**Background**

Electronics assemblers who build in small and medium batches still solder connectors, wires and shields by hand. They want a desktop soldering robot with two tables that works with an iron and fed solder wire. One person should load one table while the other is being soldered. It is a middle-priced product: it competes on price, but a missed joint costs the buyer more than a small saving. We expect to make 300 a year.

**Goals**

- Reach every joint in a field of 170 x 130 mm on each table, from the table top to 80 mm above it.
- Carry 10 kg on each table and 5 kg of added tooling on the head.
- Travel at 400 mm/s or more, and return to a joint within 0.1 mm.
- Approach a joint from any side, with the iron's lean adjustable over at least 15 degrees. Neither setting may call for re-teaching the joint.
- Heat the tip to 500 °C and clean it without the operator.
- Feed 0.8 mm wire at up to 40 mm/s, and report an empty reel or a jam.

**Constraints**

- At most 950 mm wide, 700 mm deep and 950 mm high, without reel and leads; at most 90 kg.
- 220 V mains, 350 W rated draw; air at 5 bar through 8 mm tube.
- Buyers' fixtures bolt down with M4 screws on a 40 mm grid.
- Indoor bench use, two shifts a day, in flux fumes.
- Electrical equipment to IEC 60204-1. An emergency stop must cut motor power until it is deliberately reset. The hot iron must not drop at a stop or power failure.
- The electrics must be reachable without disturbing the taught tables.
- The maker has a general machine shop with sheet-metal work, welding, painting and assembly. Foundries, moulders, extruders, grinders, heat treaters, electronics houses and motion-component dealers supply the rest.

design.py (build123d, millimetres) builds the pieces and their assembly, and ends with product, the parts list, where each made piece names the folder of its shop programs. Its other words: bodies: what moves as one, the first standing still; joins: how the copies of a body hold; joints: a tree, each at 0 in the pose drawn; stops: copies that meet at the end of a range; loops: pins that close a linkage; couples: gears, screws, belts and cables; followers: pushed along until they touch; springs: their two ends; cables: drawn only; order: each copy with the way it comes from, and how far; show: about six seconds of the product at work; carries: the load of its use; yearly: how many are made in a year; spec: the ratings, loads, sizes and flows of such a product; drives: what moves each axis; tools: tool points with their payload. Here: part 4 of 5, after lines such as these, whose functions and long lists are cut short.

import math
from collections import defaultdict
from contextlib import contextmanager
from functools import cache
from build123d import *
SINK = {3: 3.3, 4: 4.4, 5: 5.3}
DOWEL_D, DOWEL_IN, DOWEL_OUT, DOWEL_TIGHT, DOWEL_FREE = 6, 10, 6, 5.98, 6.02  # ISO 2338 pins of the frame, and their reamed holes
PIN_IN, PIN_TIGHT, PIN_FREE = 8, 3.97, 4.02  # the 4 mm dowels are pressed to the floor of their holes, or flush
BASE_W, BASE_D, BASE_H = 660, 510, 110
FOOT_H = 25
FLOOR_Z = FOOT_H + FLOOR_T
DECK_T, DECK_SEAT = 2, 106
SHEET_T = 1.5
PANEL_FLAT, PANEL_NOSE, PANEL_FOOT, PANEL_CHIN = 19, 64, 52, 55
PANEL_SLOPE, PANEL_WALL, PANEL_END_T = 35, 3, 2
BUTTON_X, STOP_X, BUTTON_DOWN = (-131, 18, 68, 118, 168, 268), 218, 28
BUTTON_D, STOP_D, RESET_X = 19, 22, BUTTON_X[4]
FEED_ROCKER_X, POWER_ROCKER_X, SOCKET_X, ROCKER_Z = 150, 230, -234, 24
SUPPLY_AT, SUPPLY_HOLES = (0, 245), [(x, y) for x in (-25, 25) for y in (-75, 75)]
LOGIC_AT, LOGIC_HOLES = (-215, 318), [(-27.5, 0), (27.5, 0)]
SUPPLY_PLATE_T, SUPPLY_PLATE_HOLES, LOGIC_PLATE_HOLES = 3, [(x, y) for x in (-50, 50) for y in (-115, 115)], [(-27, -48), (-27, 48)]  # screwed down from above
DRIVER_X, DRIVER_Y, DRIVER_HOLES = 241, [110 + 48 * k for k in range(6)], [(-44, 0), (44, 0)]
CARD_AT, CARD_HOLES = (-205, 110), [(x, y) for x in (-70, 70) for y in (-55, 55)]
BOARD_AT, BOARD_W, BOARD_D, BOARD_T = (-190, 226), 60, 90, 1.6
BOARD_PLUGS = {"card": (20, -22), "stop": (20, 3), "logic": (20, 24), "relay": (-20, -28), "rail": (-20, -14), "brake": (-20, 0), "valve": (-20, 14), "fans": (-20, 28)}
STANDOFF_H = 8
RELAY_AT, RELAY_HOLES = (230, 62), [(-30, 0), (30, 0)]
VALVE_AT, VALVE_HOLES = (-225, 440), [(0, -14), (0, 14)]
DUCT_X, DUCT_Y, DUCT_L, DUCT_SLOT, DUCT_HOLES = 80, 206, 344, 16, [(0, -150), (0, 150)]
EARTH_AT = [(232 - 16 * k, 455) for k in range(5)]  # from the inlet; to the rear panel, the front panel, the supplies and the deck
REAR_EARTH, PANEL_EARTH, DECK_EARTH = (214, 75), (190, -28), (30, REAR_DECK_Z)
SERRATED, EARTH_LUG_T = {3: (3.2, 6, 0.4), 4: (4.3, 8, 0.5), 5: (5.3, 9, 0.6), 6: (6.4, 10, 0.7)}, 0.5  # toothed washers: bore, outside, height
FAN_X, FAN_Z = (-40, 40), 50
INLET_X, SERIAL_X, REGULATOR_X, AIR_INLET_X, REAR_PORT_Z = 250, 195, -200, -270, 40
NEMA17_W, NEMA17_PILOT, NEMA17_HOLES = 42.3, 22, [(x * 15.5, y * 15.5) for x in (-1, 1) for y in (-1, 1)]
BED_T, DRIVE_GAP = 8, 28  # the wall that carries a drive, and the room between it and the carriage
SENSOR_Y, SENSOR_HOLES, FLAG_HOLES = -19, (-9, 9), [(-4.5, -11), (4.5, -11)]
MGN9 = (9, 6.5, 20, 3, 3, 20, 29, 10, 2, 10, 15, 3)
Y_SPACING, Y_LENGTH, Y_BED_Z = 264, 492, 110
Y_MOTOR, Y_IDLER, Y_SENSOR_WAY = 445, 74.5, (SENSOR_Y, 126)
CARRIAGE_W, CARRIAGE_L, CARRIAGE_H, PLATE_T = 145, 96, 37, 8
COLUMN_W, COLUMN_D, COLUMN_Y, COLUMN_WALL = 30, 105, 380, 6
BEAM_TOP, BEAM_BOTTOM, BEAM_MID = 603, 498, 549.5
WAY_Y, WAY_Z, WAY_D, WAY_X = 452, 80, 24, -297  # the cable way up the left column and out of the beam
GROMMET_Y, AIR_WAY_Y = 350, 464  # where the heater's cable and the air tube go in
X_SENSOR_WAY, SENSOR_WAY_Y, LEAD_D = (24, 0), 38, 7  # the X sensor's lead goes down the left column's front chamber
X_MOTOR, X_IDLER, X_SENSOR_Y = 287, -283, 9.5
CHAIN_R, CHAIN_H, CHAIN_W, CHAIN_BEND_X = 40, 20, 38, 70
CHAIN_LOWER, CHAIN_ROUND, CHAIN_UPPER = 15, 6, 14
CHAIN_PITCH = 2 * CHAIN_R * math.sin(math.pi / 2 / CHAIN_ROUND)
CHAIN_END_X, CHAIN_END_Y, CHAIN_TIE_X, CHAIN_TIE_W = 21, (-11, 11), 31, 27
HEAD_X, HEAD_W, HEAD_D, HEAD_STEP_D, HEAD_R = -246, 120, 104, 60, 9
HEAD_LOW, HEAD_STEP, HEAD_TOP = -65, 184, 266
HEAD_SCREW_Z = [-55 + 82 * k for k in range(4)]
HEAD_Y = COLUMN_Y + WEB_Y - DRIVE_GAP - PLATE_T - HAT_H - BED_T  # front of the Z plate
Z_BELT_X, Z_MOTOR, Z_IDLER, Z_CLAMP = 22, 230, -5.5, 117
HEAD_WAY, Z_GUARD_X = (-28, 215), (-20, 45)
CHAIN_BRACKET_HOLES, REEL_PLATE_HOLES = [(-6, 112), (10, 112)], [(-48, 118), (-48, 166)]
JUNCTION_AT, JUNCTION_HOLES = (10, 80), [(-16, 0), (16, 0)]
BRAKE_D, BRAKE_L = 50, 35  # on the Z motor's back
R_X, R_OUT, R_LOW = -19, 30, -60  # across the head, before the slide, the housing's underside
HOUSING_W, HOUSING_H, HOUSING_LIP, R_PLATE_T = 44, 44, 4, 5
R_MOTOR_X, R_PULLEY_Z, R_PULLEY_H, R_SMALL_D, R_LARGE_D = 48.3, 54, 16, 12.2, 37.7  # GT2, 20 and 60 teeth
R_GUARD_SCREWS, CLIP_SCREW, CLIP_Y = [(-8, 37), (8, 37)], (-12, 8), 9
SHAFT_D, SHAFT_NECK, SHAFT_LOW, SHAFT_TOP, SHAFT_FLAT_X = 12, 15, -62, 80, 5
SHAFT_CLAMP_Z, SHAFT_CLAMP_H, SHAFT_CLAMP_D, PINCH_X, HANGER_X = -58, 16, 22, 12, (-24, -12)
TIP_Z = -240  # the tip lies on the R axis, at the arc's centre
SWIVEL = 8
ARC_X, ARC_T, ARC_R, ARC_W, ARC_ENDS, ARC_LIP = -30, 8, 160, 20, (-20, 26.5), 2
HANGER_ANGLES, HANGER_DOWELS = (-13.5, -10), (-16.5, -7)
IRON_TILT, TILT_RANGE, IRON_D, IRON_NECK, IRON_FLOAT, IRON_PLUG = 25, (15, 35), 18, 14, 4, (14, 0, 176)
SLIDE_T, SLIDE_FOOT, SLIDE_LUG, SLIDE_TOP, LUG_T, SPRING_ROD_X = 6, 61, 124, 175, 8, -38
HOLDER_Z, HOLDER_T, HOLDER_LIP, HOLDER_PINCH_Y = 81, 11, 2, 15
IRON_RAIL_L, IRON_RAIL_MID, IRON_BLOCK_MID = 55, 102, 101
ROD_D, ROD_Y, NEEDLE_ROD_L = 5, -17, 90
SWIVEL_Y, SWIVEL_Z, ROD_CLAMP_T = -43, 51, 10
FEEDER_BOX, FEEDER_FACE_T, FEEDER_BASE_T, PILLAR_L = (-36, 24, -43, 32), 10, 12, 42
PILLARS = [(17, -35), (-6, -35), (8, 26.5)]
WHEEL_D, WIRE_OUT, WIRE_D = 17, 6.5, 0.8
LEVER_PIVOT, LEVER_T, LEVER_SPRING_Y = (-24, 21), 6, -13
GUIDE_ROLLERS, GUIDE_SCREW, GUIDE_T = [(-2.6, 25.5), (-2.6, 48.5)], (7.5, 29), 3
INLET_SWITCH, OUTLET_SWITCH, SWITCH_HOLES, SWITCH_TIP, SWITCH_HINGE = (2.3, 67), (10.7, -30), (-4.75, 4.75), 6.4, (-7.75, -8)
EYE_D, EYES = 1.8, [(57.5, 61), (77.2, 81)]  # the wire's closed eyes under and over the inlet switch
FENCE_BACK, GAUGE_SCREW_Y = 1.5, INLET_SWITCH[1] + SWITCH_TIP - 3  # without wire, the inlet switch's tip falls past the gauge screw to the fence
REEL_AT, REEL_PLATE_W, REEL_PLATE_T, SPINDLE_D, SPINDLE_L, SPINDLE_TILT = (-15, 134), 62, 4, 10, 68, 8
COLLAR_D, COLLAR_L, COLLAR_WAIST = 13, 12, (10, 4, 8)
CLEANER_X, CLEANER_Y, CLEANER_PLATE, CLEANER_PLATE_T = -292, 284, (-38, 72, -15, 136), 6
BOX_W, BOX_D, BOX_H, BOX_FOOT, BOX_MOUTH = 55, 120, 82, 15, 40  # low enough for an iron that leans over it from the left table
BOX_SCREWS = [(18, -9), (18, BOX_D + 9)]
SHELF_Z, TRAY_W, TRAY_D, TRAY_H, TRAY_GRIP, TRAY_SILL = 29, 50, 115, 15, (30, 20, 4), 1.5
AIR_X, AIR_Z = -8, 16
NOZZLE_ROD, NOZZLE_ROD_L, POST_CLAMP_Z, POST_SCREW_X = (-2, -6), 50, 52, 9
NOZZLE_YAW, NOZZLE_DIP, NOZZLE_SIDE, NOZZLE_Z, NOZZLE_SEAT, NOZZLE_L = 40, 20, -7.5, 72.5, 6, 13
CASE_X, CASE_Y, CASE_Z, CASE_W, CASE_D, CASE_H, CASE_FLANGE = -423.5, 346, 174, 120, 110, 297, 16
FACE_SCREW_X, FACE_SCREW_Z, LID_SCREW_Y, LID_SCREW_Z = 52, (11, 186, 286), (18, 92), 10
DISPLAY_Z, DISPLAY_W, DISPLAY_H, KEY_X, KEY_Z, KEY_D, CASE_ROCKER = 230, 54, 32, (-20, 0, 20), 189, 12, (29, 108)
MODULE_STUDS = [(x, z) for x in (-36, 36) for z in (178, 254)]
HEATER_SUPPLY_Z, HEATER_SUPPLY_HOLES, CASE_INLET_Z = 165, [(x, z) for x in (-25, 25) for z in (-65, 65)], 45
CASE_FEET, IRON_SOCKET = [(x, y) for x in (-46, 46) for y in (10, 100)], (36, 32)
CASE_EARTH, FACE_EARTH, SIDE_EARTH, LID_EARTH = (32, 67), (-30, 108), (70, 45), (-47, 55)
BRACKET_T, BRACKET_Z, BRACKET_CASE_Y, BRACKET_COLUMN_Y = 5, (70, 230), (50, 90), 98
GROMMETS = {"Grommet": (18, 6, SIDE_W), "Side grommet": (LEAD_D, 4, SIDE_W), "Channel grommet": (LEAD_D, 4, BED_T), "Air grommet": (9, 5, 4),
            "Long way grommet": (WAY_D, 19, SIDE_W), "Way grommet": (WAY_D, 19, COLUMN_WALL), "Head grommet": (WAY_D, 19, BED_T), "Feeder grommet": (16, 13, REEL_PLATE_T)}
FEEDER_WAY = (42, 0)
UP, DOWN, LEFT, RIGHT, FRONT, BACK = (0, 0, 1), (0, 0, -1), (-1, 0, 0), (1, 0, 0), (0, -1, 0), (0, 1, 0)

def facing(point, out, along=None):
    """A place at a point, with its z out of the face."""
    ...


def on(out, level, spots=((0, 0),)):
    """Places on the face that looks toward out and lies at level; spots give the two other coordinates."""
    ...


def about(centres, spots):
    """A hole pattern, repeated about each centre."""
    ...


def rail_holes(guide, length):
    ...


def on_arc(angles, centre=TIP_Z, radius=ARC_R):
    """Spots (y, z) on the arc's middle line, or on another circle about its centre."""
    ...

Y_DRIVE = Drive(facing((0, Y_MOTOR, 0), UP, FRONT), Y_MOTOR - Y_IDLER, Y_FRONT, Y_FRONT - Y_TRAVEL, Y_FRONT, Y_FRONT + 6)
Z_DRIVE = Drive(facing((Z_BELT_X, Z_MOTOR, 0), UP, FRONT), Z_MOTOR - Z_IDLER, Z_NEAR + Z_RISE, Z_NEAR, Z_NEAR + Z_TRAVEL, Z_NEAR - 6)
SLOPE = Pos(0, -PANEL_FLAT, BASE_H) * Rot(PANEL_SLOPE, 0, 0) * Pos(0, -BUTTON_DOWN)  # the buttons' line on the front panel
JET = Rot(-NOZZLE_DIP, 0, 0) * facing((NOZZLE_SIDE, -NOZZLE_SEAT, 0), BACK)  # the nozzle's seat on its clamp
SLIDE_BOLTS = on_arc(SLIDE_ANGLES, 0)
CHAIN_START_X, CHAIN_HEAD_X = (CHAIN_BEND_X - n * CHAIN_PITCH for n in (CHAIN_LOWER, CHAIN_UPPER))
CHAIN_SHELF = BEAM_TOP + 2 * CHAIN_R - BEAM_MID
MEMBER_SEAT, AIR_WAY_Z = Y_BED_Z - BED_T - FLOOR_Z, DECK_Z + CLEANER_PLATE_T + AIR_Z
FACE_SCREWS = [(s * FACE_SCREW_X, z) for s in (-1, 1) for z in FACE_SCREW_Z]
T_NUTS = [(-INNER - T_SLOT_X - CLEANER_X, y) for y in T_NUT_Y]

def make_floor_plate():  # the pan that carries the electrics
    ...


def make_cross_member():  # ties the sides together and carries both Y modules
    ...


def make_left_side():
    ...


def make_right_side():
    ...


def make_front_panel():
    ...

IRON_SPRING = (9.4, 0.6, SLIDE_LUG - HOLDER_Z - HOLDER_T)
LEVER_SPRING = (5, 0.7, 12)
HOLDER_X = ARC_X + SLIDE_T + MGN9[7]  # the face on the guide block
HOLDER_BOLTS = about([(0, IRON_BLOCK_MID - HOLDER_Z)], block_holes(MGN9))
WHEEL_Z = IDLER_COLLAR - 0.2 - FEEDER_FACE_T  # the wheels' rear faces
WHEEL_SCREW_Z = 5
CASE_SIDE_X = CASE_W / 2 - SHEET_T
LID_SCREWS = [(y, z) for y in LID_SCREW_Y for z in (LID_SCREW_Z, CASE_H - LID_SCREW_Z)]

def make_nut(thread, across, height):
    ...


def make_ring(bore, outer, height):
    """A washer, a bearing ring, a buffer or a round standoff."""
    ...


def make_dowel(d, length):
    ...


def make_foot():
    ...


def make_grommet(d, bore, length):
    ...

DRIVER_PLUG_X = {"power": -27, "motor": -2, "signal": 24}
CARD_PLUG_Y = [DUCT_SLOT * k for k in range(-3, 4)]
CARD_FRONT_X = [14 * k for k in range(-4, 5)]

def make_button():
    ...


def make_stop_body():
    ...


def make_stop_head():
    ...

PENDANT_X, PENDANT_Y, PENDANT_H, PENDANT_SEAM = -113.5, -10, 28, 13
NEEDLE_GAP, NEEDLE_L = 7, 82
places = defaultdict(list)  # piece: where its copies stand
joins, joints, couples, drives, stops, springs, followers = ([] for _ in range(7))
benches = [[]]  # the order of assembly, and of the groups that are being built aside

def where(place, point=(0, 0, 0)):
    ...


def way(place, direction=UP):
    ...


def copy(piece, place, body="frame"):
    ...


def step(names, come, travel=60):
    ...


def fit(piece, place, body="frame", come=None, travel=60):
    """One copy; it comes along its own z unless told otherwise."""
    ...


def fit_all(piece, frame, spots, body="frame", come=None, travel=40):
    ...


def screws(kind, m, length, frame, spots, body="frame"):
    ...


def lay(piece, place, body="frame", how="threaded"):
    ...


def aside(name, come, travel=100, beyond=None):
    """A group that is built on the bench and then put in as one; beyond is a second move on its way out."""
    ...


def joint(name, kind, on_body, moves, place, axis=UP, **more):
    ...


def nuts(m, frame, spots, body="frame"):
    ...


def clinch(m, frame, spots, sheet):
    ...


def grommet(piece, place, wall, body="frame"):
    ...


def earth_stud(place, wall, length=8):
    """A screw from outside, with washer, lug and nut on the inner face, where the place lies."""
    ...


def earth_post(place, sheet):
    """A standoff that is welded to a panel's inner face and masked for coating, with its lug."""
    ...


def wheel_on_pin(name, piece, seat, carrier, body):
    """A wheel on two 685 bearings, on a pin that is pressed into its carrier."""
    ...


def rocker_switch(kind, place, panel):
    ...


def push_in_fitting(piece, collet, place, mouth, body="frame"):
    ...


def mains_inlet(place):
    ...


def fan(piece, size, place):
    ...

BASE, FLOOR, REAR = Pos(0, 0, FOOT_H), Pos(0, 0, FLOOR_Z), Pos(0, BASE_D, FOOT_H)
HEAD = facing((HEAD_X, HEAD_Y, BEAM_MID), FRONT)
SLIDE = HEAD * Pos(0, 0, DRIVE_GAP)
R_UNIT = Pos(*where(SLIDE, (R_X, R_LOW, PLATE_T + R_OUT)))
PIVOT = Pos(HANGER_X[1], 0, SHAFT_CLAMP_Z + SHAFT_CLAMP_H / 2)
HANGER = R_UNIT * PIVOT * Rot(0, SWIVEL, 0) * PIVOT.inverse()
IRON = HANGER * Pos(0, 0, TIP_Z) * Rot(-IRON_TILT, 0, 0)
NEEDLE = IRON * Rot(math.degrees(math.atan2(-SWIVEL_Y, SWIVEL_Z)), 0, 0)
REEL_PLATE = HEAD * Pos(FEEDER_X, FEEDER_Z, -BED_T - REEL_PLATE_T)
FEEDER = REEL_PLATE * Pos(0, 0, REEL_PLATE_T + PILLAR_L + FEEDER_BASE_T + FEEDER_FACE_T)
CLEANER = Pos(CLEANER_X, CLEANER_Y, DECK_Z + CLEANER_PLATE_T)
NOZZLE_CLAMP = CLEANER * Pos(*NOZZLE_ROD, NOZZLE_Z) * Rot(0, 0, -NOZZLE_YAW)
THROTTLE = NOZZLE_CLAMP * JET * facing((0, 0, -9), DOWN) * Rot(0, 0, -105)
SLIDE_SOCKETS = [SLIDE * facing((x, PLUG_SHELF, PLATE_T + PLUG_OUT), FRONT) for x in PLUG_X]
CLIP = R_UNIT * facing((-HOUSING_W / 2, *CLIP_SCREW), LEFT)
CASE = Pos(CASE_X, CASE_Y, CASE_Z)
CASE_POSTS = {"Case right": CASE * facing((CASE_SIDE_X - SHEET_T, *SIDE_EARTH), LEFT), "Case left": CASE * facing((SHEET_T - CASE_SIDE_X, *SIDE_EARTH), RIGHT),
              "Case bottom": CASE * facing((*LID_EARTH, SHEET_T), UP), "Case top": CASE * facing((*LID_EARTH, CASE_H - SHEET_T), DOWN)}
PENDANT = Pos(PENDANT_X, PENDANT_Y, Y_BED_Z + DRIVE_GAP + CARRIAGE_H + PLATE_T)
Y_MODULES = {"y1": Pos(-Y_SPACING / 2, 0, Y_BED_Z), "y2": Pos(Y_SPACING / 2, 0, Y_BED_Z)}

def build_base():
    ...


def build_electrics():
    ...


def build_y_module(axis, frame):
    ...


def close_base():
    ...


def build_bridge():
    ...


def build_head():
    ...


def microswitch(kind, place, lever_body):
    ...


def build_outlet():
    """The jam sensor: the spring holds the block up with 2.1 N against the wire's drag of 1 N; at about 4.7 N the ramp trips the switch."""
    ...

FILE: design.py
def build_feeder():
    base = FEEDER * Pos(0, 0, -FEEDER_FACE_T)
    motor, arm, wheel = base * Pos(0, 0, -FEEDER_BASE_T), base * Pos(0, 0, -0.2), FEEDER * Pos(0, 0, WHEEL_Z)
    with aside("feeder", LEFT):
        grommet("Feeder grommet", REEL_PLATE * on(DOWN, 0, [FEEDER_WAY])[0], fit("Reel plate", REEL_PLATE, "head"), "head")
        fit_all("Feeder pillar", REEL_PLATE, on(UP, REEL_PLATE_T, PILLARS), "head")
        screws("Cap", 4, 12, REEL_PLATE, on(DOWN, 0, PILLARS), "head")
        spindle = REEL_PLATE * Pos(*REEL_AT, REEL_PLATE_T) * Rot(-SPINDLE_TILT, 0, 0)
        fit("Reel spindle", spindle, "head")
        screws("Cap", 5, 12, REEL_PLATE, on(DOWN, 0, [REEL_AT]), "head")
        fit("Reel collar", spindle * Pos(0, 0, SPINDLE_L), "head")
        screws("Cap", 5, 22, spindle, on(UP, SPINDLE_L + COLLAR_L), "head")
        with aside("feed drive", FRONT):
            body = fit("Feeder base", base, "head")
            unit = step([copy("Small motor stator", motor, "head"), copy("Small motor rotor", motor, "feed")], BACK)
            driver = fit("Feed wheel", wheel, "feed")
            screws("Set", 3, 6, wheel, on(RIGHT, 8, [(0, WHEEL_SCREW_Z)]), "feed")
            joins.append([fit("Lever pin", base * Pos(*LEVER_PIVOT, -FEEDER_BASE_T), "head"), body, "press"])
        screws("Cap", 4, 16, base, on(UP, -SINK[4], PILLARS), "head")
        with aside("pinch lever", FRONT):
            joint("pinch", "hinge", "head", "pinch lever", base * Pos(*LEVER_PIVOT), DOWN, range=[0, 5.1])
            roller = wheel_on_pin("pinch roller", "Pinch roller", arm * Pos(-WHEEL_D, 0), fit("Pinch lever", arm, "pinch lever"), "pinch lever")
        seat = base * facing((-33, LEVER_SPRING_Y, -LEVER_T / 2 - 0.2), RIGHT)
        springs.append({"copy": fit("Lever spring", seat, "head", FRONT), "from": ["head", where(seat)], "to": ["pinch lever", where(seat, (0, 0, LEVER_SPRING[2]))]})
        fit("Feeder face", FEEDER, "head")
        screws("Cap", 3, 22, FEEDER, on(UP, -SINK[3], NEMA17_HOLES[1:]), "head")
        fit("Guide plate", FEEDER, "head")
        screws("Button", 3, 8, FEEDER, on(UP, GUIDE_T, [GUIDE_SCREW]), "head")
        fit_all("Guide roller", FEEDER, on(UP, GUIDE_T, GUIDE_ROLLERS), "head")
        for length, spot in zip((16, 12), GUIDE_ROLLERS):
            screws("Button", 4, length, FEEDER, on(UP, GUIDE_T + 6.5, [spot]), "head")
        fit_all("Lock nut", FEEDER, on(DOWN, 0, GUIDE_ROLLERS[1:]), "head", travel=10)
        microswitch("Inlet", FEEDER * Pos(*INLET_SWITCH, GUIDE_T), "head")  # drawn pressed by the wire; it lets go when the wire runs out
        fit_all("Gauge screw", FEEDER, on(LEFT, -(WHEEL_D + WIRE_D) / 2 - 4, [(GAUGE_SCREW_Y, WIRE_OUT)]), "head", travel=8)
        build_outlet()
    screws("Button", 4, 10, HEAD, on(DOWN, -BED_T - REEL_PLATE_T, REEL_PLATE_HOLES), "head")
    joint("feed", "hinge", "head", "feed", wheel)
    # The rollers are drawn shut; at work the wire lies between them, holds the lever 0.1 to 1.4 open and turns the pinch roller
    couples.append({"follows": "pinch roller", "drive": "feed", "between": [roller, driver], "friction": True})
    stops.append({"joint": "pinch", "at": 0, "between": [roller, driver]})
    drives.append({"joint": "feed", "by": unit, "rated": 0.31, "peak": 0.45, "speed": 340})  # 50 mm of wire a second


def chain_pins(shift):
    """The pins (x, z) of the drag chain, with the head moved along by shift."""
    low, half = BEAM_TOP + CHAIN_H / 2, math.pi * CHAIN_R

    def solve(miss, a, b):
        for _ in range(30):
            a, b = ((a + b) / 2, b) if miss((a + b) / 2) < 0 else (a, (a + b) / 2)
        return a

    def pins(bend):
        def spot(s):
            angle = min(max(s, 0), half) / CHAIN_R
            return bend + min(s, 0) + CHAIN_R * math.sin(angle) - max(s - half, 0), low + CHAIN_R * (1 - math.cos(angle))

        run = [CHAIN_START_X - bend]
        for _ in range(CHAIN_LOWER + CHAIN_ROUND + CHAIN_UPPER):
            run.append(solve(lambda s: math.dist(spot(s), spot(run[-1])) - CHAIN_PITCH, run[-1] + CHAIN_PITCH, run[-1] + CHAIN_PITCH + 1))
        return [spot(s) for s in run]

    middle = CHAIN_BEND_X + shift / 2
    return pins(solve(lambda bend: pins(bend)[-1][0] - CHAIN_HEAD_X - shift, middle - 2, middle + 2))


def chain_bends(shift):
    """By how many degrees each link is turned against the one before it."""
    pins = chain_pins(shift)
    headings = [0] + [abs(math.degrees(math.atan2(b[1] - a[1], b[0] - a[0]))) for a, b in zip(pins, pins[1:])]
    return [b - a for a, b in zip(headings, headings[1:])]


CHAIN_BENDS = chain_bends(0)
CHAIN_MOVING = range(CHAIN_LOWER - 1, len(CHAIN_BENDS))


def build_chain():
    place, body = Pos(CHAIN_START_X, WAY_Y, BEAM_TOP + CHAIN_H / 2), "frame"
    foot = fit("Chain foot", place)
    screws("Button", 3, 8, place, on(UP, 2 - CHAIN_H / 2, [(-CHAIN_END_X, y) for y in CHAIN_END_Y]))
    fit("Chain bracket", Pos(*where(HEAD, (0, CHAIN_SHELF, -BED_T))), "head", BACK)
    screws("Button", 4, 10, HEAD, on(DOWN, -BED_T - 3, CHAIN_BRACKET_HOLES), "head")
    end = Pos(CHAIN_HEAD_X, WAY_Y, BEAM_MID + CHAIN_SHELF + CHAIN_H / 2)
    last = fit("Chain head", end * Rot(0, 180, 0), "head", UP, 40)
    screws("Button", 3, 6, end, on(UP, 2 - CHAIN_H / 2, [(-CHAIN_END_X, y) for y in CHAIN_END_Y]), "head")
    for k, bend in enumerate(CHAIN_BENDS):
        place = place * Rot(0, -round(bend), 0)
        if k in CHAIN_MOVING:
            joint(f"link {k + 1}", "hinge", body, f"link {k + 1}", place, FRONT, range=[-round(bend) - 1, 180 / CHAIN_ROUND - round(bend) + 1], limp=True)
            body = f"link {k + 1}"
        lay("Chain link", place, body, "opened")  # the chain comes linked; its end links spring over the brackets' pins
        place = place * Pos(CHAIN_PITCH, 0)
    for bracket, at, carrier in ((foot, places["Chain foot"][0], "frame"), (last, end, "head")):
        joins.append([lay("Cable tie", at * Pos(-CHAIN_TIE_X, 0), carrier, "tied"), bracket, "tie"])
    return {"between": [body, "head"], "at": where(end), "axis": list(BACK)}


def cover_head():
    cover = Pos(*where(HEAD, (0, 0, -BED_T)))
    with aside("head cover", FRONT, 200):
        shell = fit("Head cover", cover, "head")
        wing = fit("Head cover wing", cover * facing((-HEAD_W / 2, 0, 0), RIGHT), "head", BACK)
        top = fit("Head cover top", cover * Pos(0, 0, HEAD_TOP - SHEET_T), "head")
        joins.extend([[wing, shell, "weld"], [top, shell, "weld"], [top, wing, "weld"]])  # TIG
    for out in (LEFT, RIGHT):
        screws("Button", 3, 8, cover, on(out, out[0] * HEAD_W / 2, [(-BED_T / 2, z) for z in HEAD_SCREW_Z]), "head")


def build_iron_unit():
    clamp, holder = R_UNIT * Pos(0, 0, SHAFT_CLAMP_Z), IRON * Pos(0, 0, HOLDER_Z)
    rail = IRON * facing((ARC_X + SLIDE_T, 0, IRON_RAIL_MID), RIGHT)
    with aside("iron unit", DOWN, 21, (300, -300, 0)):
        base = fit("Slide base", IRON, "cradle")
        fit("Iron rail", rail, "cradle")
        screws("Cap", 3, 8, rail, on(UP, MGN9[4], [(0, z) for z in rail_holes(MGN9, IRON_RAIL_L)]), "cradle")
        fit("Iron block", rail * Pos(0, IRON_BLOCK_MID - IRON_RAIL_MID), "iron", way(IRON), 100)
        seat = holder * Pos(SPRING_ROD_X, 0, HOLDER_T)
        with aside("iron holder", way(IRON, FRONT)):
            ring = fit("Iron holder", holder, "iron")
            guide = fit("Spring guide", holder * Pos(SPRING_ROD_X, 0), "iron")
            springs.append({"copy": fit("Iron spring", seat, "iron"), "from": ["iron", where(seat)], "to": ["cradle", where(seat, (0, 0, IRON_SPRING[2]))]})
        screws("Button", 3, 6, holder, on(RIGHT, HOLDER_X + 3, HOLDER_BOLTS), "iron")
        rest = fit("Stop nut", IRON * Pos(SPRING_ROD_X, 0, SLIDE_FOOT + LUG_T), "cradle", way(IRON, LEFT))
        screws("Cap", 4, 70, IRON, on(UP, SLIDE_LUG + LUG_T, [(SPRING_ROD_X, 0)]), "cradle")  # the spring's rod; the stop nut locks it
        iron, _, _ = step([copy(piece, IRON, "iron") for piece in ("Iron", "Iron sleeve", "Iron tip")], way(IRON), 180)
        screws("Button", 4, 25, holder, on(RIGHT, -HOLDER_X, [(HOLDER_PINCH_Y, HOLDER_T / 2)]), "iron")
        knuckle = IRON * Pos(0, ROD_Y, SWIVEL_Z)
        with aside("needle holder", way(IRON, DOWN), 120):
            fit("Rod clamp", knuckle, "iron")
            fit("Needle rod", knuckle * Pos(0, 0, -ROD_CLAMP_T / 2), "iron")
            screws("Set", 3, 4, knuckle, on(LEFT, -ROD_D / 2 - 4), "iron")
            swivel = NEEDLE * facing((0, 0, math.hypot(SWIVEL_Y, SWIVEL_Z)), RIGHT, UP)
            fit("Needle swivel", swivel, "iron", way(swivel, DOWN))
            fit("Thumb nut", swivel * Pos(0, 0, 18), "iron")
        screws("Set", 3, 4, holder, on(FRONT, ROD_Y - ROD_D / 2 - 4, [(0, HOLDER_T / 2)]), "iron")
        fit("Needle", NEEDLE * Pos(0, 0, NEEDLE_GAP), "iron", travel=80)
        screws("Set", 3, 6, swivel, on(DOWN, -ROD_D / 2 - 6), "iron")
        with aside("arc", way(HANGER, LEFT)):
            collar = fit("Shaft clamp", clamp, "wrist")
            with aside("hanger", FRONT):
                hanger = fit("Arc hanger", HANGER * Pos(ARC_X, 0, SHAFT_CLAMP_Z), "hanger")
                joins.extend([pin, hanger, "press"] for pin in fit_all("Dowel", HANGER, on(LEFT, ARC_X + PIN_IN, on_arc(HANGER_DOWELS)), "hanger"))
            screws("Cap", 4, 16, clamp, on(FRONT, -SHAFT_CLAMP_D / 2 - 6, [(x, SHAFT_CLAMP_H / 2) for x in HANGER_X]), "wrist")
            arc = fit("Arc", HANGER * facing((ARC_X - ARC_T, 0, TIP_Z), RIGHT), "hanger", way(HANGER, LEFT))
            screws("Cap", 4, 16, HANGER, on(LEFT, ARC_X - ARC_T, on_arc(HANGER_ANGLES)), "hanger")
        ends = screws("Cap", 4, 14, IRON, on(LEFT, ARC_X - ARC_T, SLIDE_BOLTS), "cradle")
    screws("Set", 4, 6, clamp, on(BACK, SHAFT_FLAT_X + 6, [(0, SHAFT_CLAMP_H / 2)]), "wrist")
    screws("Cap", 4, 20, clamp, on(FRONT, -SHAFT_CLAMP_D / 2, [(PINCH_X, SHAFT_CLAMP_H / 2)]), "wrist")
    joins.extend([[guide, ring, "press"], [ring, iron, "clamp"], [collar, "R shaft-1", "clamp"]])
    joint("swivel", "hinge", "wrist", "hanger", R_UNIT * PIVOT * Pos(0, -SHAFT_CLAMP_D / 2), FRONT, range=[0, SWIVEL], holds_by=[hanger, collar])
    stops.append({"joint": "swivel", "at": SWIVEL, "between": [hanger, collar]})
    tilts = [angle - IRON_TILT for angle in TILT_RANGE]
    joint("tilt", "hinge", "hanger", "cradle", IRON * Pos(ARC_X, 0), LEFT, range=tilts, holds_by=[base, arc])
    stops.extend({"joint": "tilt", "at": angle, "between": [screw, arc]} for angle, screw in zip(tilts, ends))
    joint("float", "slide", "cradle", "iron", IRON * Pos(HOLDER_X, 0, IRON_BLOCK_MID), range=[0, IRON_FLOAT])
    stops.extend([{"joint": "float", "at": 0, "between": [ring, rest]}, {"joint": "float", "at": IRON_FLOAT, "between": [guide, base]}])


def build_cleaner():
    fit("Cleaner plate", CLEANER, travel=20)
    screws("Cap", 4, 8, CLEANER, on(UP, -SINK[4], T_NUTS))
    with aside("cleaner box", UP, 30):
        box = fit("Cleaner box", CLEANER)
        shelf = fit("Cleaner shelf", CLEANER * Pos(0, 0, SHELF_Z), come=LEFT)
        joins.append([shelf, box, "weld"])
        for out, x in ((LEFT, -BOX_W / 2), (RIGHT, BOX_W / 2 - SHEET_T)):
            joins.append([fit("Cleaner wall", CLEANER * facing((x, 0, 0), RIGHT), come=out), box, "weld"])
        union = CLEANER * facing((AIR_X, 0, AIR_Z), FRONT)
        push_in_fitting("Cleaner union", "Cleaner collet", union, Pos(0, 0, 12))
        fit_all("Thin nut", union, on(DOWN, -SHEET_T), travel=20)
        grommet("Air grommet", CLEANER * facing((AIR_X, BOX_D, AIR_Z), BACK), box)
        fit("Post clamp", CLEANER * Pos(0, 0, POST_CLAMP_Z), come=FRONT)
        screws("Cap", 3, 18, CLEANER, on(FRONT, -13, [(POST_SCREW_X, POST_CLAMP_Z)]))
        nuts(3, CLEANER, on(BACK, SHEET_T, [(POST_SCREW_X, POST_CLAMP_Z)]))
        fit("Nozzle rod", CLEANER * Pos(*NOZZLE_ROD, POST_CLAMP_Z - 6))
        screws("Set", 3, 6, CLEANER, on(FRONT, NOZZLE_ROD[1] - ROD_D / 2 - 6, [(NOZZLE_ROD[0], POST_CLAMP_Z)]))
        with aside("nozzle", UP):
            fit("Nozzle clamp", NOZZLE_CLAMP)
            fit("Air nozzle", NOZZLE_CLAMP * JET, come=way(THROTTLE))
            screws("Set", 3, 4, NOZZLE_CLAMP, on(LEFT, NOZZLE_SIDE - ROD_D / 2 - 4))
            push_in_fitting("Throttle", "Throttle collet", THROTTLE, facing((18, 0, 8), RIGHT))
        screws("Set", 3, 4, NOZZLE_CLAMP, on(RIGHT, ROD_D / 2 + 4))
    fit_all("Button screw M3x6", CLEANER, on(UP, SHEET_T, BOX_SCREWS), travel=110)
    tray = copy("Waste tray", CLEANER * Pos(0, BOX_D / 2, SHELF_Z))
    benches[-1].append({"put": [tray], "path": [[0, 0, TRAY_SILL + 0.3], [0, BOX_D + 10, 0]]})
    joins.append([tray, shelf, "rests"])

def build_controller():
    face, back = CASE * facing((0, SHEET_T, 0), FRONT), CASE * facing((0, CASE_D, 0), FRONT)
    top, socket = CASE * Pos(0, 0, CASE_H) * Rot(0, 180, 0), CASE * facing((*IRON_SOCKET, 0), DOWN)
    with aside("temperature controller", LEFT):
        bottom = fit("Case bottom", CASE)
        earth_post(CASE_POSTS["Case bottom"], bottom)
        joins.extend([foot, bottom, "glue"] for foot in fit_all("Case foot", CASE, on(UP, 0, CASE_FEET), come=DOWN))
        fit("Iron socket", socket)
        fit_all("Thin nut", socket, on(DOWN, -SHEET_T))
        for piece, s in (("Case right", 1), ("Case left", -1)):
            with aside(piece.lower(), UP):
                side = fit(piece, CASE)
                earth_post(CASE_POSTS[piece], side)
                clinch(3, CASE, on((-s, 0, 0), s * (CASE_SIDE_X - SHEET_T), LID_SCREWS), side)
                for inward, y in ((BACK, 2 * SHEET_T), (FRONT, CASE_D - 2 * SHEET_T)):
                    clinch(3, CASE, on(inward, y, [(s * FACE_SCREW_X, z) for z in FACE_SCREW_Z]), side)
                if s > 0:
                    fit("Case bracket", CASE * facing((CASE_SIDE_X, 0, 0), RIGHT))
                    screws("Button", 4, 6, CASE, on(LEFT, CASE_SIDE_X - SHEET_T, [(y, z) for y in BRACKET_CASE_Y for z in BRACKET_Z]))
        with aside("case top", UP):
            earth_post(CASE_POSTS["Case top"], fit("Case top", top))
            fan("Case fan", 80, top * facing((0, CASE_D / 2, SHEET_T), DOWN))
        for out in (LEFT, RIGHT):
            screws("Button", 3, 6, CASE, on(out, out[0] * CASE_W / 2, LID_SCREWS))
        with aside("case back", BACK):
            fit("Case back", back)
            fit("Heater supply", back * Pos(0, HEATER_SUPPLY_Z, SHEET_T))
            screws("Button", 3, 6, back, on(DOWN, 0, about([(0, HEATER_SUPPLY_Z)], HEATER_SUPPLY_HOLES)))
            mains_inlet(back * facing((0, CASE_INLET_Z, 0), DOWN, LEFT))
            earth_stud(back * Pos(*CASE_EARTH, SHEET_T), SHEET_T)
        screws("Button", 3, 6, back, on(DOWN, 0, FACE_SCREWS))
        with aside("case face", FRONT):
            panel = fit("Case face", face)
            joins.extend([stud, panel, "weld"] for stud in fit_all("Weld standoff", face, on(DOWN, 0, MODULE_STUDS)))
            earth_post(face * on(DOWN, 0, [FACE_EARTH])[0], panel)
            module = face * Pos(0, 0, -STANDOFF_H)
            step([copy("Heater module", module), copy("Heater display", module * Pos(0, DISPLAY_Z)), *[copy("Heater key", module * Pos(x, KEY_Z)) for x in KEY_X]], BACK)
            screws("Button", 3, 6, module, on(DOWN, -BOARD_T, MODULE_STUDS))
            rocker_switch("Heater", face * Pos(*CASE_ROCKER, SHEET_T) * Rot(0, 0, -90), panel)
        screws("Button", 3, 6, face, on(UP, SHEET_T, FACE_SCREWS))
    screws("Cap", 5, 16, CASE, on(LEFT, CASE_SIDE_X, [(COLUMN_Y + BRACKET_COLUMN_Y - CASE_Y, z) for z in BRACKET_Z]))


PENDANT_PLUG, BASE_PLUG = PENDANT * facing((0, 0, PENDANT_SEAM + 3), FRONT), BASE * facing((SOCKET_X, -PANEL_FOOT - 5, ROCKER_Z), FRONT)


def lay_pendant():
    shells = (("Pendant back", 0), ("Pendant front", PENDANT_SEAM), ("Pendant keypad", PENDANT_H), ("Pendant screen", PENDANT_H))
    back, *_ = step([copy(piece, PENDANT * Pos(0, 0, z), "y1 table") for piece, z in shells], UP, 40)
    joins.append([back, "Table-1", "rests"])
    fit("Pendant plug", PENDANT_PLUG, "y1 table")
    fit("Pendant plug", BASE_PLUG)


build_base()
build_electrics()
for y_axis, y_frame in Y_MODULES.items():
    build_y_module(y_axis, y_frame)
close_base()
build_cleaner()
build_bridge()
build_controller()
build_head()
chain_loop = build_chain()
cover_head()
build_feeder()
build_iron_unit()
lay_pendant()


# ---------------------------------------------------------------- cables, tubes and wire
# A motor, sensor or iron cable is one sheath round all its cores, and ends in a keyed plug that is drawn as part of its socket
cables = []
MAINS, EARTH, POWER, MOTOR, SIGNAL, AIR = "brown plastic", "green plastic", "red plastic", "black rubber", "grey plastic", "#e8e6df plastic"


def run(d, *corners, body="frame"):
    """Points along straight runs, bent at three diameters' radius where the runs are long enough."""
    corners = [Vector(*c) for c in corners]
    corners = [c for c, before in zip(corners, [None, *corners]) if before is None or (c - before).length > 0.01]
    legs = [b - a for a, b in zip(corners, corners[1:])]
    wanted = [0, *(3 * d * math.tan(math.radians(a.get_angle(b)) / 2) for a, b in zip(legs, legs[1:])), 0]
    room = [min(1, 0.98 * leg.length / (a + b + 1e-9)) for leg, a, b in zip(legs, wanted, wanted[1:])]
    points = [(corners[0], legs[0])]
    for k, (a, b) in enumerate(zip(legs, legs[1:])):
        if (cut := wanted[k + 1] * min(room[k:k + 2])) > 0.05:
            points += [(corners[k + 1] - a.normalized() * cut, a), (corners[k + 1] + b.normalized() * cut, b)]
    return [[body, [round(v, 2) for v in p], [round(v, 3) for v in t.normalized()]] for p, t in points + [(corners[-1], legs[-1])]]


def loop(first, last, *points):
    """Points (body, place) of a free loop, which leaves along first and arrives along last."""
    spots = [Vector(*p) for _, p in points]
    ways = [Vector(*first), *((b - a).normalized() + (c - b).normalized() for a, b, c in zip(spots, spots[1:], spots[2:])), Vector(*last)]
    return [[body, [round(v, 2) for v in p], [round(v, 3) for v in t.normalized()]] for (body, _), p, t in zip(points, spots, ways)]


def cable(d, finish, *stretches):
    points = sum(stretches, [])
    cables.append({"d": d, "finish": finish, "through": [p for p, before in zip(points, [None, *points]) if not before or math.dist(p[1], before[1]) > 0.05]})


def lead(d, finish, *corners, body="frame"):
    cable(d, finish, run(d, *corners, body=body))


def pair(d, *corners):
    """A red and a black core, side by side."""
    for s, finish in ((1, POWER), (-1, MOTOR)):
        lead(d, finish, *[[v + 0.36 * s * d for v in corner] for corner in corners])


def driver_plug(k, kind):
    """From a driver's plug down beside it, toward the right duct; it ends at the height and the slot where it enters."""
    x, y, z = DRIVER_X + DRIVER_PLUG_X[kind], DRIVER_Y[k], FLOOR_Z + 70
    slot = y + DUCT_SLOT * {"power": 0, "motor": 1, "signal": -1}[kind]
    return [(x, y - 3, z), (x, y - 3, z + 16), (x - 24, slot, z + 16), (193, slot, z + 16), (193, slot, LANE_Z[kind])]


def lane(k, side=1):
    return side * (DUCT_X - 9.5 + 3.8 * k)


def card_side(k, z, pin=0):
    x, y = CARD_AT[0] + 58, CARD_AT[1] + CARD_PLUG_Y[k] + 3 * pin
    return [(x, y, PLUG_Z + 4), (x, y, z)]


def card_front(k, z):
    x, y = CARD_AT[0] + CARD_FRONT_X[k], CARD_AT[1] - 49
    return [(x, y, PLUG_Z + 4), (x, y, z)]


def board_plug(name, z):
    x, y = about([BOARD_AT], [BOARD_PLUGS[name]])[0]
    return [(x, y, PLUG_Z - 8), (x, y, z)]


LANE_Z = {"power": 48, "signal": 56, "motor": 64}  # heights in the ducts
PLUG_Z = FLOOR_Z + STANDOFF_H + BOARD_T + 8


def wire_supplies():
    inlet, rocker, z = BASE_D + SHEET_T - 40, -PANEL_FOOT + 28, FOOT_H + ROCKER_Z
    strip, logic, low, high = SUPPLY_AT[1] - 107, LOGIC_AT[0] + 49, FLOOR_Z + SUPPLY_PLATE_T + 12, FOOT_H + REAR_PORT_Z
    tab = lambda x, y: [(RELAY_AT[0] + x, RELAY_AT[1] + y, FLOOR_Z + z) for z in (44, 58)]
    for s, finish in ((-1, MAINS), (1, "blue plastic")):  # live and neutral
        x, lay_z = lane(2.5 + s / 2), 82
        lead(2.5, finish, (INLET_X + 7 * s, inlet, high), (INLET_X + 7 * s, 409 - 1.5 * s, high), (170, 409 - 1.5 * s, lay_z), (x, 409 - 1.5 * s, lay_z), (x, 24 + 1.5 * s, lay_z),
             (POWER_ROCKER_X + 5.5, 24 + 1.5 * s, lay_z), (POWER_ROCKER_X + 5.5, -6, 62 + 2 * s), (POWER_ROCKER_X + 5.5, -14, z + 5.5 * s), (POWER_ROCKER_X + 5.5, rocker, z + 5.5 * s))
        lead(2.5, finish, (POWER_ROCKER_X - 5.5, rocker, z + 5.5 * s), (POWER_ROCKER_X - 5.5, -14, z + 5.5 * s), (POWER_ROCKER_X - 5.5, -6, 62 + 2 * s),
             (POWER_ROCKER_X - 5.5, 28, 88 + 2 * s), *tab(0, 9 * s)[::-1])
        lead(2.5, finish, *tab(-16, 9 * s), (175, RELAY_AT[1] + 2 * s, FLOOR_Z + 58), (175, RELAY_AT[1] + 2 * s, low), (33 + 5 * s, RELAY_AT[1] + 2 * s, low), (33 + 5 * s, strip, low))
        lead(2.5, finish, *tab(0, 9 * s), (200, 78, 93 + 1.5 * s), (lane(0, -1), 78, 93 + 1.5 * s), (lane(0, -1), 126, 82 + 1.5 * s), (lane(0, -1), 334, 82 + 1.5 * s),
             (-120, 334, 82 + 1.5 * s), (-145, 332 + 5 * s, low), (logic, 332 + 5 * s, low))
    (x, y), rear, front, supplies, deck = EARTH_AT
    level, stud = FLOOR_Z + 1.5, FOOT_H + PANEL_WALL + 1.5
    lead(2.5, EARTH, (INLET_X, inlet, high - 8), (INLET_X, y, high - 8), (INLET_X, y, level), (x + 4, y, level))
    lead(2.5, EARTH, (rear[0], y + 4, level), (rear[0], BASE_D - 18, level), (rear[0], BASE_D - 1.5, FOOT_H + 40), (REAR_EARTH[0], BASE_D - 1.5, FOOT_H + REAR_EARTH[1] - 4.4))
    lug = (DECK_EARTH[0], BASE_D - DECK_T - 1.5, FOOT_H + DECK_EARTH[1] - 4.4)  # the deck's lead has slack to follow it out
    lead(2.5, EARTH, (deck[0] - 4, y, level), (-150, y, level), (-150, y + 22, level), (lug[0] + 30, y + 22, level), (lug[0] + 30, lug[1] - 20, lug[2] - 4), (lug[0], lug[1] - 20, lug[2]), lug)
    forward = lambda x, z: [(x, y - 4, level), (x, 425, level), (x - 14, 409, z), (61, 409, z)]
    lead(2.5, EARTH, *forward(front[0], 66), (61, -18, 66), (120, -18, 66), (120, -18, stud), (120, PANEL_EARTH[1], stud), (PANEL_EARTH[0] - 4.4, PANEL_EARTH[1], stud))
    lead(2.5, EARTH, *forward(supplies[0], 55), (61, 120, 55), (19, 120, low), (19, strip, low))
    lead(2.5, EARTH, (19, strip, low), (19, 126, low), (19, 126, 79), (lane(0, -1), 126, 79), (lane(0, -1), 318, 79), (-120, 318, 79), (-145, 318, low), (logic, 318, low))
    pair(1.3, (-43, strip, low), (-43, 122, low), (-43, 122, 74), (-43, 174, 74), (-140, 174, 74), *board_plug("rail", 74)[::-1])
    for k in range(6):
        power, x = driver_plug(k, "power"), -14.5 - 9.5 * (k % 3)
        pair(2.4, *power, (lane(k), *power[-1][1:]), (lane(k), 94, LANE_Z["power"]), (x, 94, LANE_Z["power"]), (x, 120, low), (x, strip, low))
    pair(1.6, (logic, LOGIC_AT[1] - 14, low), (-145, LOGIC_AT[1] - 14, low), (-145, 268, 66), *board_plug("logic", 66)[::-1])
    pair(1.6, *board_plug("relay", 78), (-180, 190, 78), (lane(1, -1), 190, 78), (lane(1, -1), 46, 78), (110, 46, 78), (150, 36, FLOOR_Z + 58), (246, 36, FLOOR_Z + 58), *tab(16, -9)[::-1])
    pair(1.6, *board_plug("valve", 90), (VALVE_AT[0], 300, 90), (*VALVE_AT, 90), (*VALVE_AT, FLOOR_Z + 46))
    for x in FAN_X:
        pair(1.3, *board_plug("fans", 74), (-150, 222, 74), (lane(1, -1), 222, 74), (lane(1, -1), 440, 74), (x, 470, FOOT_H + FAN_Z), (x, BASE_D - 15, FOOT_H + FAN_Z))


def wire_signals():
    for k in range(6):
        signal, y, z = driver_plug(k, "signal"), CARD_AT[1] + CARD_PLUG_Y[k // 2], 68 + 4 * (k % 2)
        lead(3, SIGNAL, *signal, (lane(k), *signal[-1][1:]), (lane(k), y, LANE_Z["signal"]), (50, y, LANE_Z["signal"]), (0, y, z), *card_side(k // 2, z, 2 * (k % 2) - 1)[::-1])
    lead(3, SIGNAL, *board_plug("card", 68), *card_side(6, 68, 1)[::-1])
    for k, x in enumerate(x for x in BUTTON_X if x != RESET_X):
        z, through = 56 + 3 * k, -50 + 5 * k
        pair(1.3, where(BASE * SLOPE, (x, 0, -30)), where(BASE * SLOPE, (x, 0, -46)), (x + math.copysign(20, through - x), -7, z), (through, -7, z), (through, 26, z),
             (-110, 26, z), (CARD_AT[0] + CARD_FRONT_X[k + 2], 26, 66), *card_front(k + 2, 66)[::-1])
    low = FOOT_H + ROCKER_Z
    pair(1.3, (FEED_ROCKER_X - 5.5, -PANEL_FOOT + 28, low + 5.5), (FEED_ROCKER_X - 5.5, -9, low + 5.5), (-60, -9, low + 5.5), (-60, 22, low + 5.5), (CARD_AT[0] + CARD_FRONT_X[1], 22, 66),
         *card_front(1, 66)[::-1])
    lead(3, SIGNAL, (SOCKET_X, PANEL_WALL - PANEL_FOOT + 10, low), (SOCKET_X, -26, low), (CARD_AT[0] + CARD_FRONT_X[0], -8, 68), *card_front(0, 68)[::-1])
    for x, depth, z in ((STOP_X, 40, 80), (RESET_X, 30, 84)):
        pair(1.6, where(BASE * SLOPE, (x, 0, -depth)), where(BASE * SLOPE, (x, 0, -52)), (lane(3, -1), -12, z), (lane(3, -1), 222, z), (-140, 222, z), *board_plug("stop", z)[::-1])
    high = FOOT_H + REAR_PORT_Z
    lead(3, SIGNAL, (SERIAL_X, BASE_D - 10, high), (SERIAL_X, 484, high), (lane(2, -1), 484, high), (lane(2, -1), 158, high), *card_side(6, high, -1)[::-1])
    for k, frame in enumerate(Y_MODULES.values()):  # home sensors, by a hole in the channel's floor
        x, y, z = where(frame, (*Y_SENSOR_WAY, 5))
        lead(2, SIGNAL, (x, Y_MOTOR - Y_DRIVE.home + 13, z - 3), (x, y - 8, z), (x, y, z), (x, y, 78 + 3 * k), *card_side(4, 78 + 3 * k, 2 * k - 1)[::-1])
    x, y = -BASE_W / 2, COLUMN_Y + X_SENSOR_WAY[0]
    z = BEAM_MID + X_SENSOR_WAY[1]
    lead(2, SIGNAL, (x + 6, COLUMN_Y + X_SENSOR_Y + 6.8, z), (x + 6, y, z), (x - 15, y, z), (x - 15, y, 140), (x - 15, COLUMN_Y + SENSOR_WAY_Y, 110), (x - 15, COLUMN_Y + SENSOR_WAY_Y, WAY_Z),
         (-280, COLUMN_Y + SENSOR_WAY_Y, WAY_Z), (-250, 403, 84), (lane(5, -1), 403, 82), (lane(5, -1), 110, 82), *card_side(3, 82)[::-1])


def to_head(k, z):
    """A head cable's way behind the cross member, up the left column, out of the beam and through the chain."""
    y, column = WAY_Y + 4.4 * (k - 2.5), -(BASE_W + COLUMN_W) / 2
    pins = chain_pins(0)
    near, aside_by = WAY_Y + 2.1 * (k - 3), 1.8 * (-1) ** k  # bundled in two rows as far as the chain
    up = [(-235, 409, z), (-275, near, WAY_Z - aside_by), (column - aside_by, near, WAY_Z - aside_by), (column - aside_by, near, BEAM_MID + aside_by),
          (WAY_X - aside_by, near, BEAM_MID + aside_by), (WAY_X - aside_by, near, pins[0][1]), (WAY_X + 19, y, pins[0][1]), (pins[CHAIN_MOVING[0]][0] - CHAIN_PITCH / 2, y, pins[0][1])]
    links = [[f"link {n + 1}", where(places["Chain link"][n], (CHAIN_PITCH / 2, y - WAY_Y, 0)), way(places["Chain link"][n], RIGHT)] for n in CHAIN_MOVING]
    return up, links, (CHAIN_HEAD_X - 10, y, pins[-1][1])


def to_slide(start, socket):
    """A free loop from the way through the Z plate to the back of a socket on the slide, long enough for the whole stroke."""
    (x, y, z), end = start, where(socket, (0, 0, -12))
    return loop(FRONT, DOWN, ("head", start), ("head", (x, y - 45, z + 24)), ("head", ((x + end[0]) / 2, y - 70, z - 10)), ("slide", (end[0], end[1] - 14, end[2] + 50)), ("slide", end))


def wire_motors():
    for k, frame in enumerate(Y_MODULES.values()):
        motor, x, z = driver_plug(k, "motor"), frame.position.X, Y_BED_Z - BED_T - 18
        lead(4, MOTOR, *motor, (lane(k), *motor[-1][1:]), (lane(k), 415, LANE_Z["motor"]), (lane(k), Y_MOTOR, z), (x - math.copysign(33.5, x), Y_MOTOR, z))
    motor, (up, _, _) = driver_plug(2, "motor"), to_head(6, 76)
    lead(4, MOTOR, *motor, (lane(2), *motor[-1][1:]), (lane(2), 260, 76), (lane(2), 409, 76), *up[:5], (0, WAY_Y, BEAM_MID - 32), (X_MOTOR - 120, WAY_Y, BEAM_MID - 32),
         (X_MOTOR - 60, WAY_Y, BEAM_MID), (X_MOTOR - 33.5, WAY_Y, BEAM_MID))
    x, _, z = where(HEAD, (*HEAD_WAY, 0))
    z_socket, feed_socket = where(HEAD, (Z_BELT_X, Z_MOTOR - 33.5, -BED_T - 18)), where(FEEDER, (26, 0, -56))
    brake, (up, links, end) = where(HEAD, (Z_BELT_X, Z_MOTOR - BRAKE_D / 2, -BED_T - 56 - BRAKE_L / 2)), to_head(5, 94)
    cable(3, SIGNAL, run(3, *board_plug("brake", 94), (-235, 260, 94), *up), links,
          run(3, end, (x + 6, *end[1:]), (x + 6, brake[1], end[2] + 26), (*brake[:2], end[2] + 26), brake, body="head"))
    bush, plug = where(R_UNIT, (R_MOTOR_X, R_OUT - 4, HOUSING_H - 30)), where(SLIDE_SOCKETS[1], (0, 0, 18))
    lead(4, MOTOR, bush, (*bush[:2], plug[2] - 36), (*plug[:2], plug[2] - 10), plug, body="slide")
    for k in range(3):
        motor, low = driver_plug(k + 3, "motor"), 56 + 5 * k
        up, links, end = to_head((0, 1, 4)[k], low)
        if k == 0:
            last = run(4, end, (x + 6, *end[1:]), (x + 6, z_socket[1], end[2] + 14), (*z_socket[:2], end[2] + 14), z_socket, body="head")
        elif k == 1:
            last = run(4, end, (x, *end[1:]), (x, end[1], z - 2.2), (x, HEAD_Y - 6, z - 2.2), body="head")
            last += to_slide(last[-1][1], SLIDE_SOCKETS[1] * Pos(1.5, 0))
        else:
            last = run(4, end, (feed_socket[0] + 16, *end[1:]), (feed_socket[0] + 16, *feed_socket[1:]), feed_socket, body="head")
        cable(4, MOTOR, run(4, *motor, (lane(k + 2), *motor[-1][1:]), (lane(k + 2), 409, LANE_Z["motor"]), (20, 409, low), *up), links, last)


def wire_head():
    x, _, z = where(HEAD, (*HEAD_WAY, 0))
    port = lambda dx: [where(HEAD, (JUNCTION_AT[0] + dx, JUNCTION_AT[1], -BED_T - out)) for out in (14, 32)]
    up, links, end = to_head(3, 72)  # the sensors' common cable
    cable(4, SIGNAL, run(4, *card_side(5, 72), (lane(4, -1), 142, 72), (lane(4, -1), 409, 72), *up), links,
          run(4, end, (x - 6, *end[1:]), (x - 6, 405, 660), *port(4)[::-1], body="head"))
    behind = lambda dx: [*port(-2)[:2], (x + dx, 400, 660), (x + dx, 400, z), (x + dx, HEAD_Y - 8, z)]
    sensor = where(HEAD * Z_DRIVE.place, (Z_DRIVE.home - 13, SENSOR_Y, 2))
    lead(2, SIGNAL, *behind(3.5), (sensor[0], HEAD_Y - 8, z - 22), (*sensor[:2], sensor[2] + 14), sensor, body="head")
    sensor = where(SLIDE, (R_X, R_LOW + R_PULLEY_Z + R_PULLEY_H + 7, PLATE_T + 3))
    cable(2, SIGNAL, run(2, *behind(-3.5), body="head"), to_slide(behind(-3.5)[-1], SLIDE_SOCKETS[1] * Pos(-2, 0)))
    plug = where(SLIDE_SOCKETS[1], (-3, 0, 18))
    lead(2, SIGNAL, plug, (*plug[:2], plug[2] - 16), (*sensor[:2], plug[2] - 16), sensor, body="slide")
    feeder = lambda *p: ("head", where(FEEDER, p))
    for (sx, sy), out, rise in ((INLET_SWITCH, GUIDE_T + 3, 1), (OUTLET_SWITCH, 3, -1)):
        for s, finish in ((1, "#2f6b55 plastic"), (-1, MOTOR)):
            hole = (FEEDER_WAY[0] + 2 * s, 3.5 * rise)
            cable(1.5, finish, loop(RIGHT, BACK, feeder(sx + 6, sy + 8 * s, out), feeder(30, sy + 6 * s - 9 * (rise > 0), 0), feeder(hole[0], 14 * rise, -30), feeder(*hole, -58)),
                  run(1.5, where(FEEDER, (*hole, -58)), where(FEEDER, (*hole, -92)), *port(-8)[::-1], body="head"))


def wire_heater():
    case = lambda *p: where(CASE, p)
    strip, rocker = HEATER_SUPPLY_Z - 75, SHEET_T + 26.5
    back = CASE_D - SHEET_T - 12
    for s, finish in ((-1, MAINS), (1, "blue plastic")):  # inside the controller
        x = CASE_ROCKER[0] + 5.5 * s
        lead(2, finish, case(7 * s, CASE_D - 40, CASE_INLET_Z), case(7 * s, 48, CASE_INLET_Z), case(x, 48, CASE_ROCKER[1] - 5.5), case(x, rocker, CASE_ROCKER[1] - 5.5))
        lead(2, finish, case(x, rocker, CASE_ROCKER[1] + 5.5), case(x, 58, CASE_ROCKER[1] + 5.5), case(14 + 5 * s, 58, 76), case(14 + 5 * s, back, 76), case(14 + 5 * s, back, strip))
    (x, z), lug = CASE_EARTH, CASE_D - SHEET_T - 1
    lead(2, EARTH, case(0, CASE_D - 40, CASE_INLET_Z + 8), case(0, 58, CASE_INLET_Z + 8), case(x, 58, z - 4.5), case(x, lug, z - 4.5))
    lead(2, EARTH, case(x, lug, z + 4.5), case(x, back - 6, z + 4.5), case(0, back - 6, z + 4.5), case(0, back, z + 12), case(0, back, strip))
    lead(2, EARTH, case(x - 4.5, lug, z), case(x - 4.5, 36, z), case(FACE_EARTH[0], 36, z), case(FACE_EARTH[0], 36, FACE_EARTH[1] - 4), case(FACE_EARTH[0], SHEET_T + STANDOFF_H + SERRATED[3][2] + EARTH_LUG_T, FACE_EARTH[1] - 4))
    right, left, bottom, top = (where(post, (0, 0, STANDOFF_H + SERRATED[3][2] + EARTH_LUG_T)) for post in CASE_POSTS.values())
    beside = lambda lug, by: (lug[0], lug[1] + by, lug[2])
    lead(2, EARTH, case(x + 4.5, lug, z), case(x + 4.5, back - 6, z), beside(right, 20), beside(right, 4))
    for a, b, s in ((right, left, -1), (left, bottom, 1), (bottom, top, -1)):
        lead(2, EARTH, beside(a, 4 * s), beside(a, 28 * s), beside(b, 28 * s), beside(b, 4 * s))
    pair(2.2, case(-14, back, strip), case(-14, back, 74), case(-20, 45, 74), case(-20, 45, 186), case(-20, 19.5, 186))
    pair(1.3, case(0, 19.5, 186), case(0, CASE_D / 2, 186), case(0, CASE_D / 2, CASE_H - SHEET_T - 15))
    lead(4, MOTOR, case(20, 19.5, 186), case(20, 38, 186), case(49, 38, 150), case(49, 38, 70), case(*IRON_SOCKET, 40), case(*IRON_SOCKET, 12))
    # the heater's cable: down into the base and up to its socket on the Z slide
    x, _, z = where(HEAD, (HEAD_WAY[0], HEAD_WAY[1] + 2.2, 0))
    up, links, end = to_head(2, WAY_Z)
    gate = (-BASE_W / 2 - 6, GROMMET_Y, WAY_Z)
    cable(4, MOTOR, loop(DOWN, RIGHT, ("frame", case(*IRON_SOCKET, -18)), ("frame", (-391, 368, 115)), ("frame", (-372, 354, 78)), ("frame", gate)),
          run(4, gate, (-245, GROMMET_Y, WAY_Z), (-245, *up[1][1:]), *up[2:]), links, run(4, end, (x, *end[1:]), (x, end[1], z), (x, HEAD_Y - 6, z), body="head"),
          to_slide((x, HEAD_Y - 6, z), SLIDE_SOCKETS[0]))
    # the iron's own lead, which takes the twist of R, has a plug at each end and passes no closed hole
    plug, clip = where(SLIDE_SOCKETS[0], (0, 0, 18)), where(CLIP, (CLIP_Y, 6, 3.5))
    cable(4, MOTOR, run(4, plug, (*plug[:2], plug[2] - 10), (*clip[:2], plug[2] - 32), clip, body="slide"),
          loop(DOWN, way(IRON, LEFT), ("slide", clip), ("slide", (-291, 302, 464)), *[("wrist", p) for p in ((-266, 320, 448), (-240, 324, 458), (-213, 332, 445), (-201, 345, 420))],
               ("iron", (-224, 358, 400)), ("iron", where(IRON, IRON_PLUG))))


def lay_tubes():
    z, low = FOOT_H + REAR_PORT_Z, FLOOR_Z + 10
    lead(6, AIR, (AIR_INLET_X, BASE_D - 9, z), (AIR_INLET_X, BASE_D - 30, z), (REGULATOR_X - 30, BASE_D - 30, z))
    lead(4, AIR, (REGULATOR_X + 30, BASE_D - 30, z), (-150, BASE_D - 30, z), (-150, BASE_D - 24, low - 4), (-180, BASE_D - 24, low - 4), (-180, VALVE_AT[1], low), (VALVE_AT[0] + 26, VALVE_AT[1], low))
    x, column = CLEANER_X + AIR_X, -(BASE_W + COLUMN_W) / 2
    lead(4, AIR, (VALVE_AT[0] - 26, VALVE_AT[1], low), (-275, VALVE_AT[1], low), (-275, WAY_Y, WAY_Z - 6.5), (column, WAY_Y, WAY_Z - 6.5), (column, AIR_WAY_Y, WAY_Z + 25),
         (column, AIR_WAY_Y, AIR_WAY_Z), (x, AIR_WAY_Y, AIR_WAY_Z), (x, CLEANER_Y + 11, AIR_WAY_Z))
    cable(4, AIR, loop(FRONT, way(THROTTLE, LEFT), *[("frame", p) for p in (where(CLEANER, (AIR_X, -14, AIR_Z)), (-311, 250, 149), (-334, 248, 145), (-349, 252, 164), (-336, 262, 182),
                                                                          where(THROTTLE, (20, 0, 8)))]))
    wire = lambda up: where(FEEDER, (-WHEEL_D / 2, up, WIRE_OUT))
    # PTFE tube 4 x 1.5, the size that the push-in fitting grips
    cable(4, "white plastic", loop(DOWN, way(NEEDLE, DOWN), ("outlet", wire(FEEDER_BOX[2] - 15)), *[("head", p) for p in ((-364, 294, 586), (-339, 280, 524), (-300, 258, 478))],
                                   *[("slide", p) for p in ((-252, 246, 462), (-193, 240, 453), (-146, 228, 482), (-197, 220, 518), (-252, 222, 498))],
                                   ("wrist", (-287, 236, 440)), ("iron", where(NEEDLE, (0, 0, NEEDLE_GAP + NEEDLE_L)))))
    # solder wire: through both eyes and in an S round the rollers; it runs on inside the tube and the needle
    wraps = [(GUIDE_ROLLERS[1], angle, -1) for angle in (70, 20, -30)] + [(GUIDE_ROLLERS[0], 150, 1)]
    turns = [(FEEDER * Pos(*roller, WIRE_OUT) * Rot(0, 0, angle), sense) for roller, angle, sense in wraps]
    cable(WIRE_D, "tin", loop(DOWN, DOWN, ("head", where(FEEDER, (REEL_AT[0] + 5.5, REEL_AT[1] + 7, -12))), ("head", wire(EYES[1][1])), ("head", wire(EYES[0][0]))),
          [["head", where(turn, (6, 0, 0)), way(turn, (0, sense, 0))] for turn, sense in turns], run(WIRE_D, wire(GUIDE_ROLLERS[0][1]), wire(FEEDER_BOX[2] - 15), body="head"))
    floor = [("frame", (x, y, 3.5)) for x, y in ((-225, -185), (-190, -290), (-270, -350), (-345, -270), (-290, -205))]
    cable(6.5, "#f08a12 plastic", loop(FRONT, BACK, ("y1 table", where(PENDANT_PLUG, (0, 0, 47))), ("y1 table", (-128, -84, 186)), ("frame", (-159, -104, 155)), ("frame", (-179, -122, 112)),
                                       ("frame", (-208, -146, 45)), *floor, ("frame", (-246, -160, 30)), ("frame", where(BASE_PLUG, (0, 0, 47)))))


wire_supplies()
wire_signals()
wire_motors()
wire_head()
wire_heater()
lay_tubes()

if __name__ == "__main__":
    assembly = Compound(children=[
        *[place * make_floor_plate() for place in places["Floor plate"]],  # Floor plate
        *[place * make_foot() for place in places["Foot"]],  # Foot
        *[place * make_cross_member() for place in places["Cross member"]],  # Cross member
        *[place * make_dowel(DOWEL_D, DOWEL_IN + DOWEL_OUT) for place in places["Frame dowel"]],  # Frame dowel
        *[place * make_left_side() for place in places["Left side"]],  # Left side
        *[place * make_grommet(*GROMMETS["Long way grommet"]) for place in places["Long way grommet"]],  # Long way grommet
        *[place * make_right_side() for place in places["Right side"]],  # Right side
        *[place * make_grommet(*GROMMETS["Grommet"]) for place in places["Grommet"]],  # Grommet
        *[place * make_grommet(*GROMMETS["Side grommet"]) for place in places["Side grommet"]],  # Side grommet
        *[place * make_front_panel() for place in places["Front panel"]],  # Front panel
        *[place * make_ring(*SERRATED[4]) for place in places["Serrated washer M4"]],  # Serrated washer M4
        *[place * make_ring(*SERRATED[5]) for place in places["Serrated washer M5"]],  # Serrated washer M5
        *[place * make_ring(*SERRATED[6]) for place in places["Serrated washer M6"]],  # Serrated washer M6
        *[place * make_ring(4.3, 9, EARTH_LUG_T) for place in places["Earth lug"]],  # Earth lug
        *[place * make_nut(4, 7, 3.2) for place in places["Nut M4"]],  # Nut M4
        *[place * make_button() for place in places["Button"]],  # Button
        *[place * make_nut(BUTTON_D, 22, 3) for place in places["Button nut"]],  # Button nut
        *[place * make_stop_body() for place in places["Stop switch"]],  # Stop switch
        *[place * make_stop_head() for place in places["Stop head"]],  # Stop head
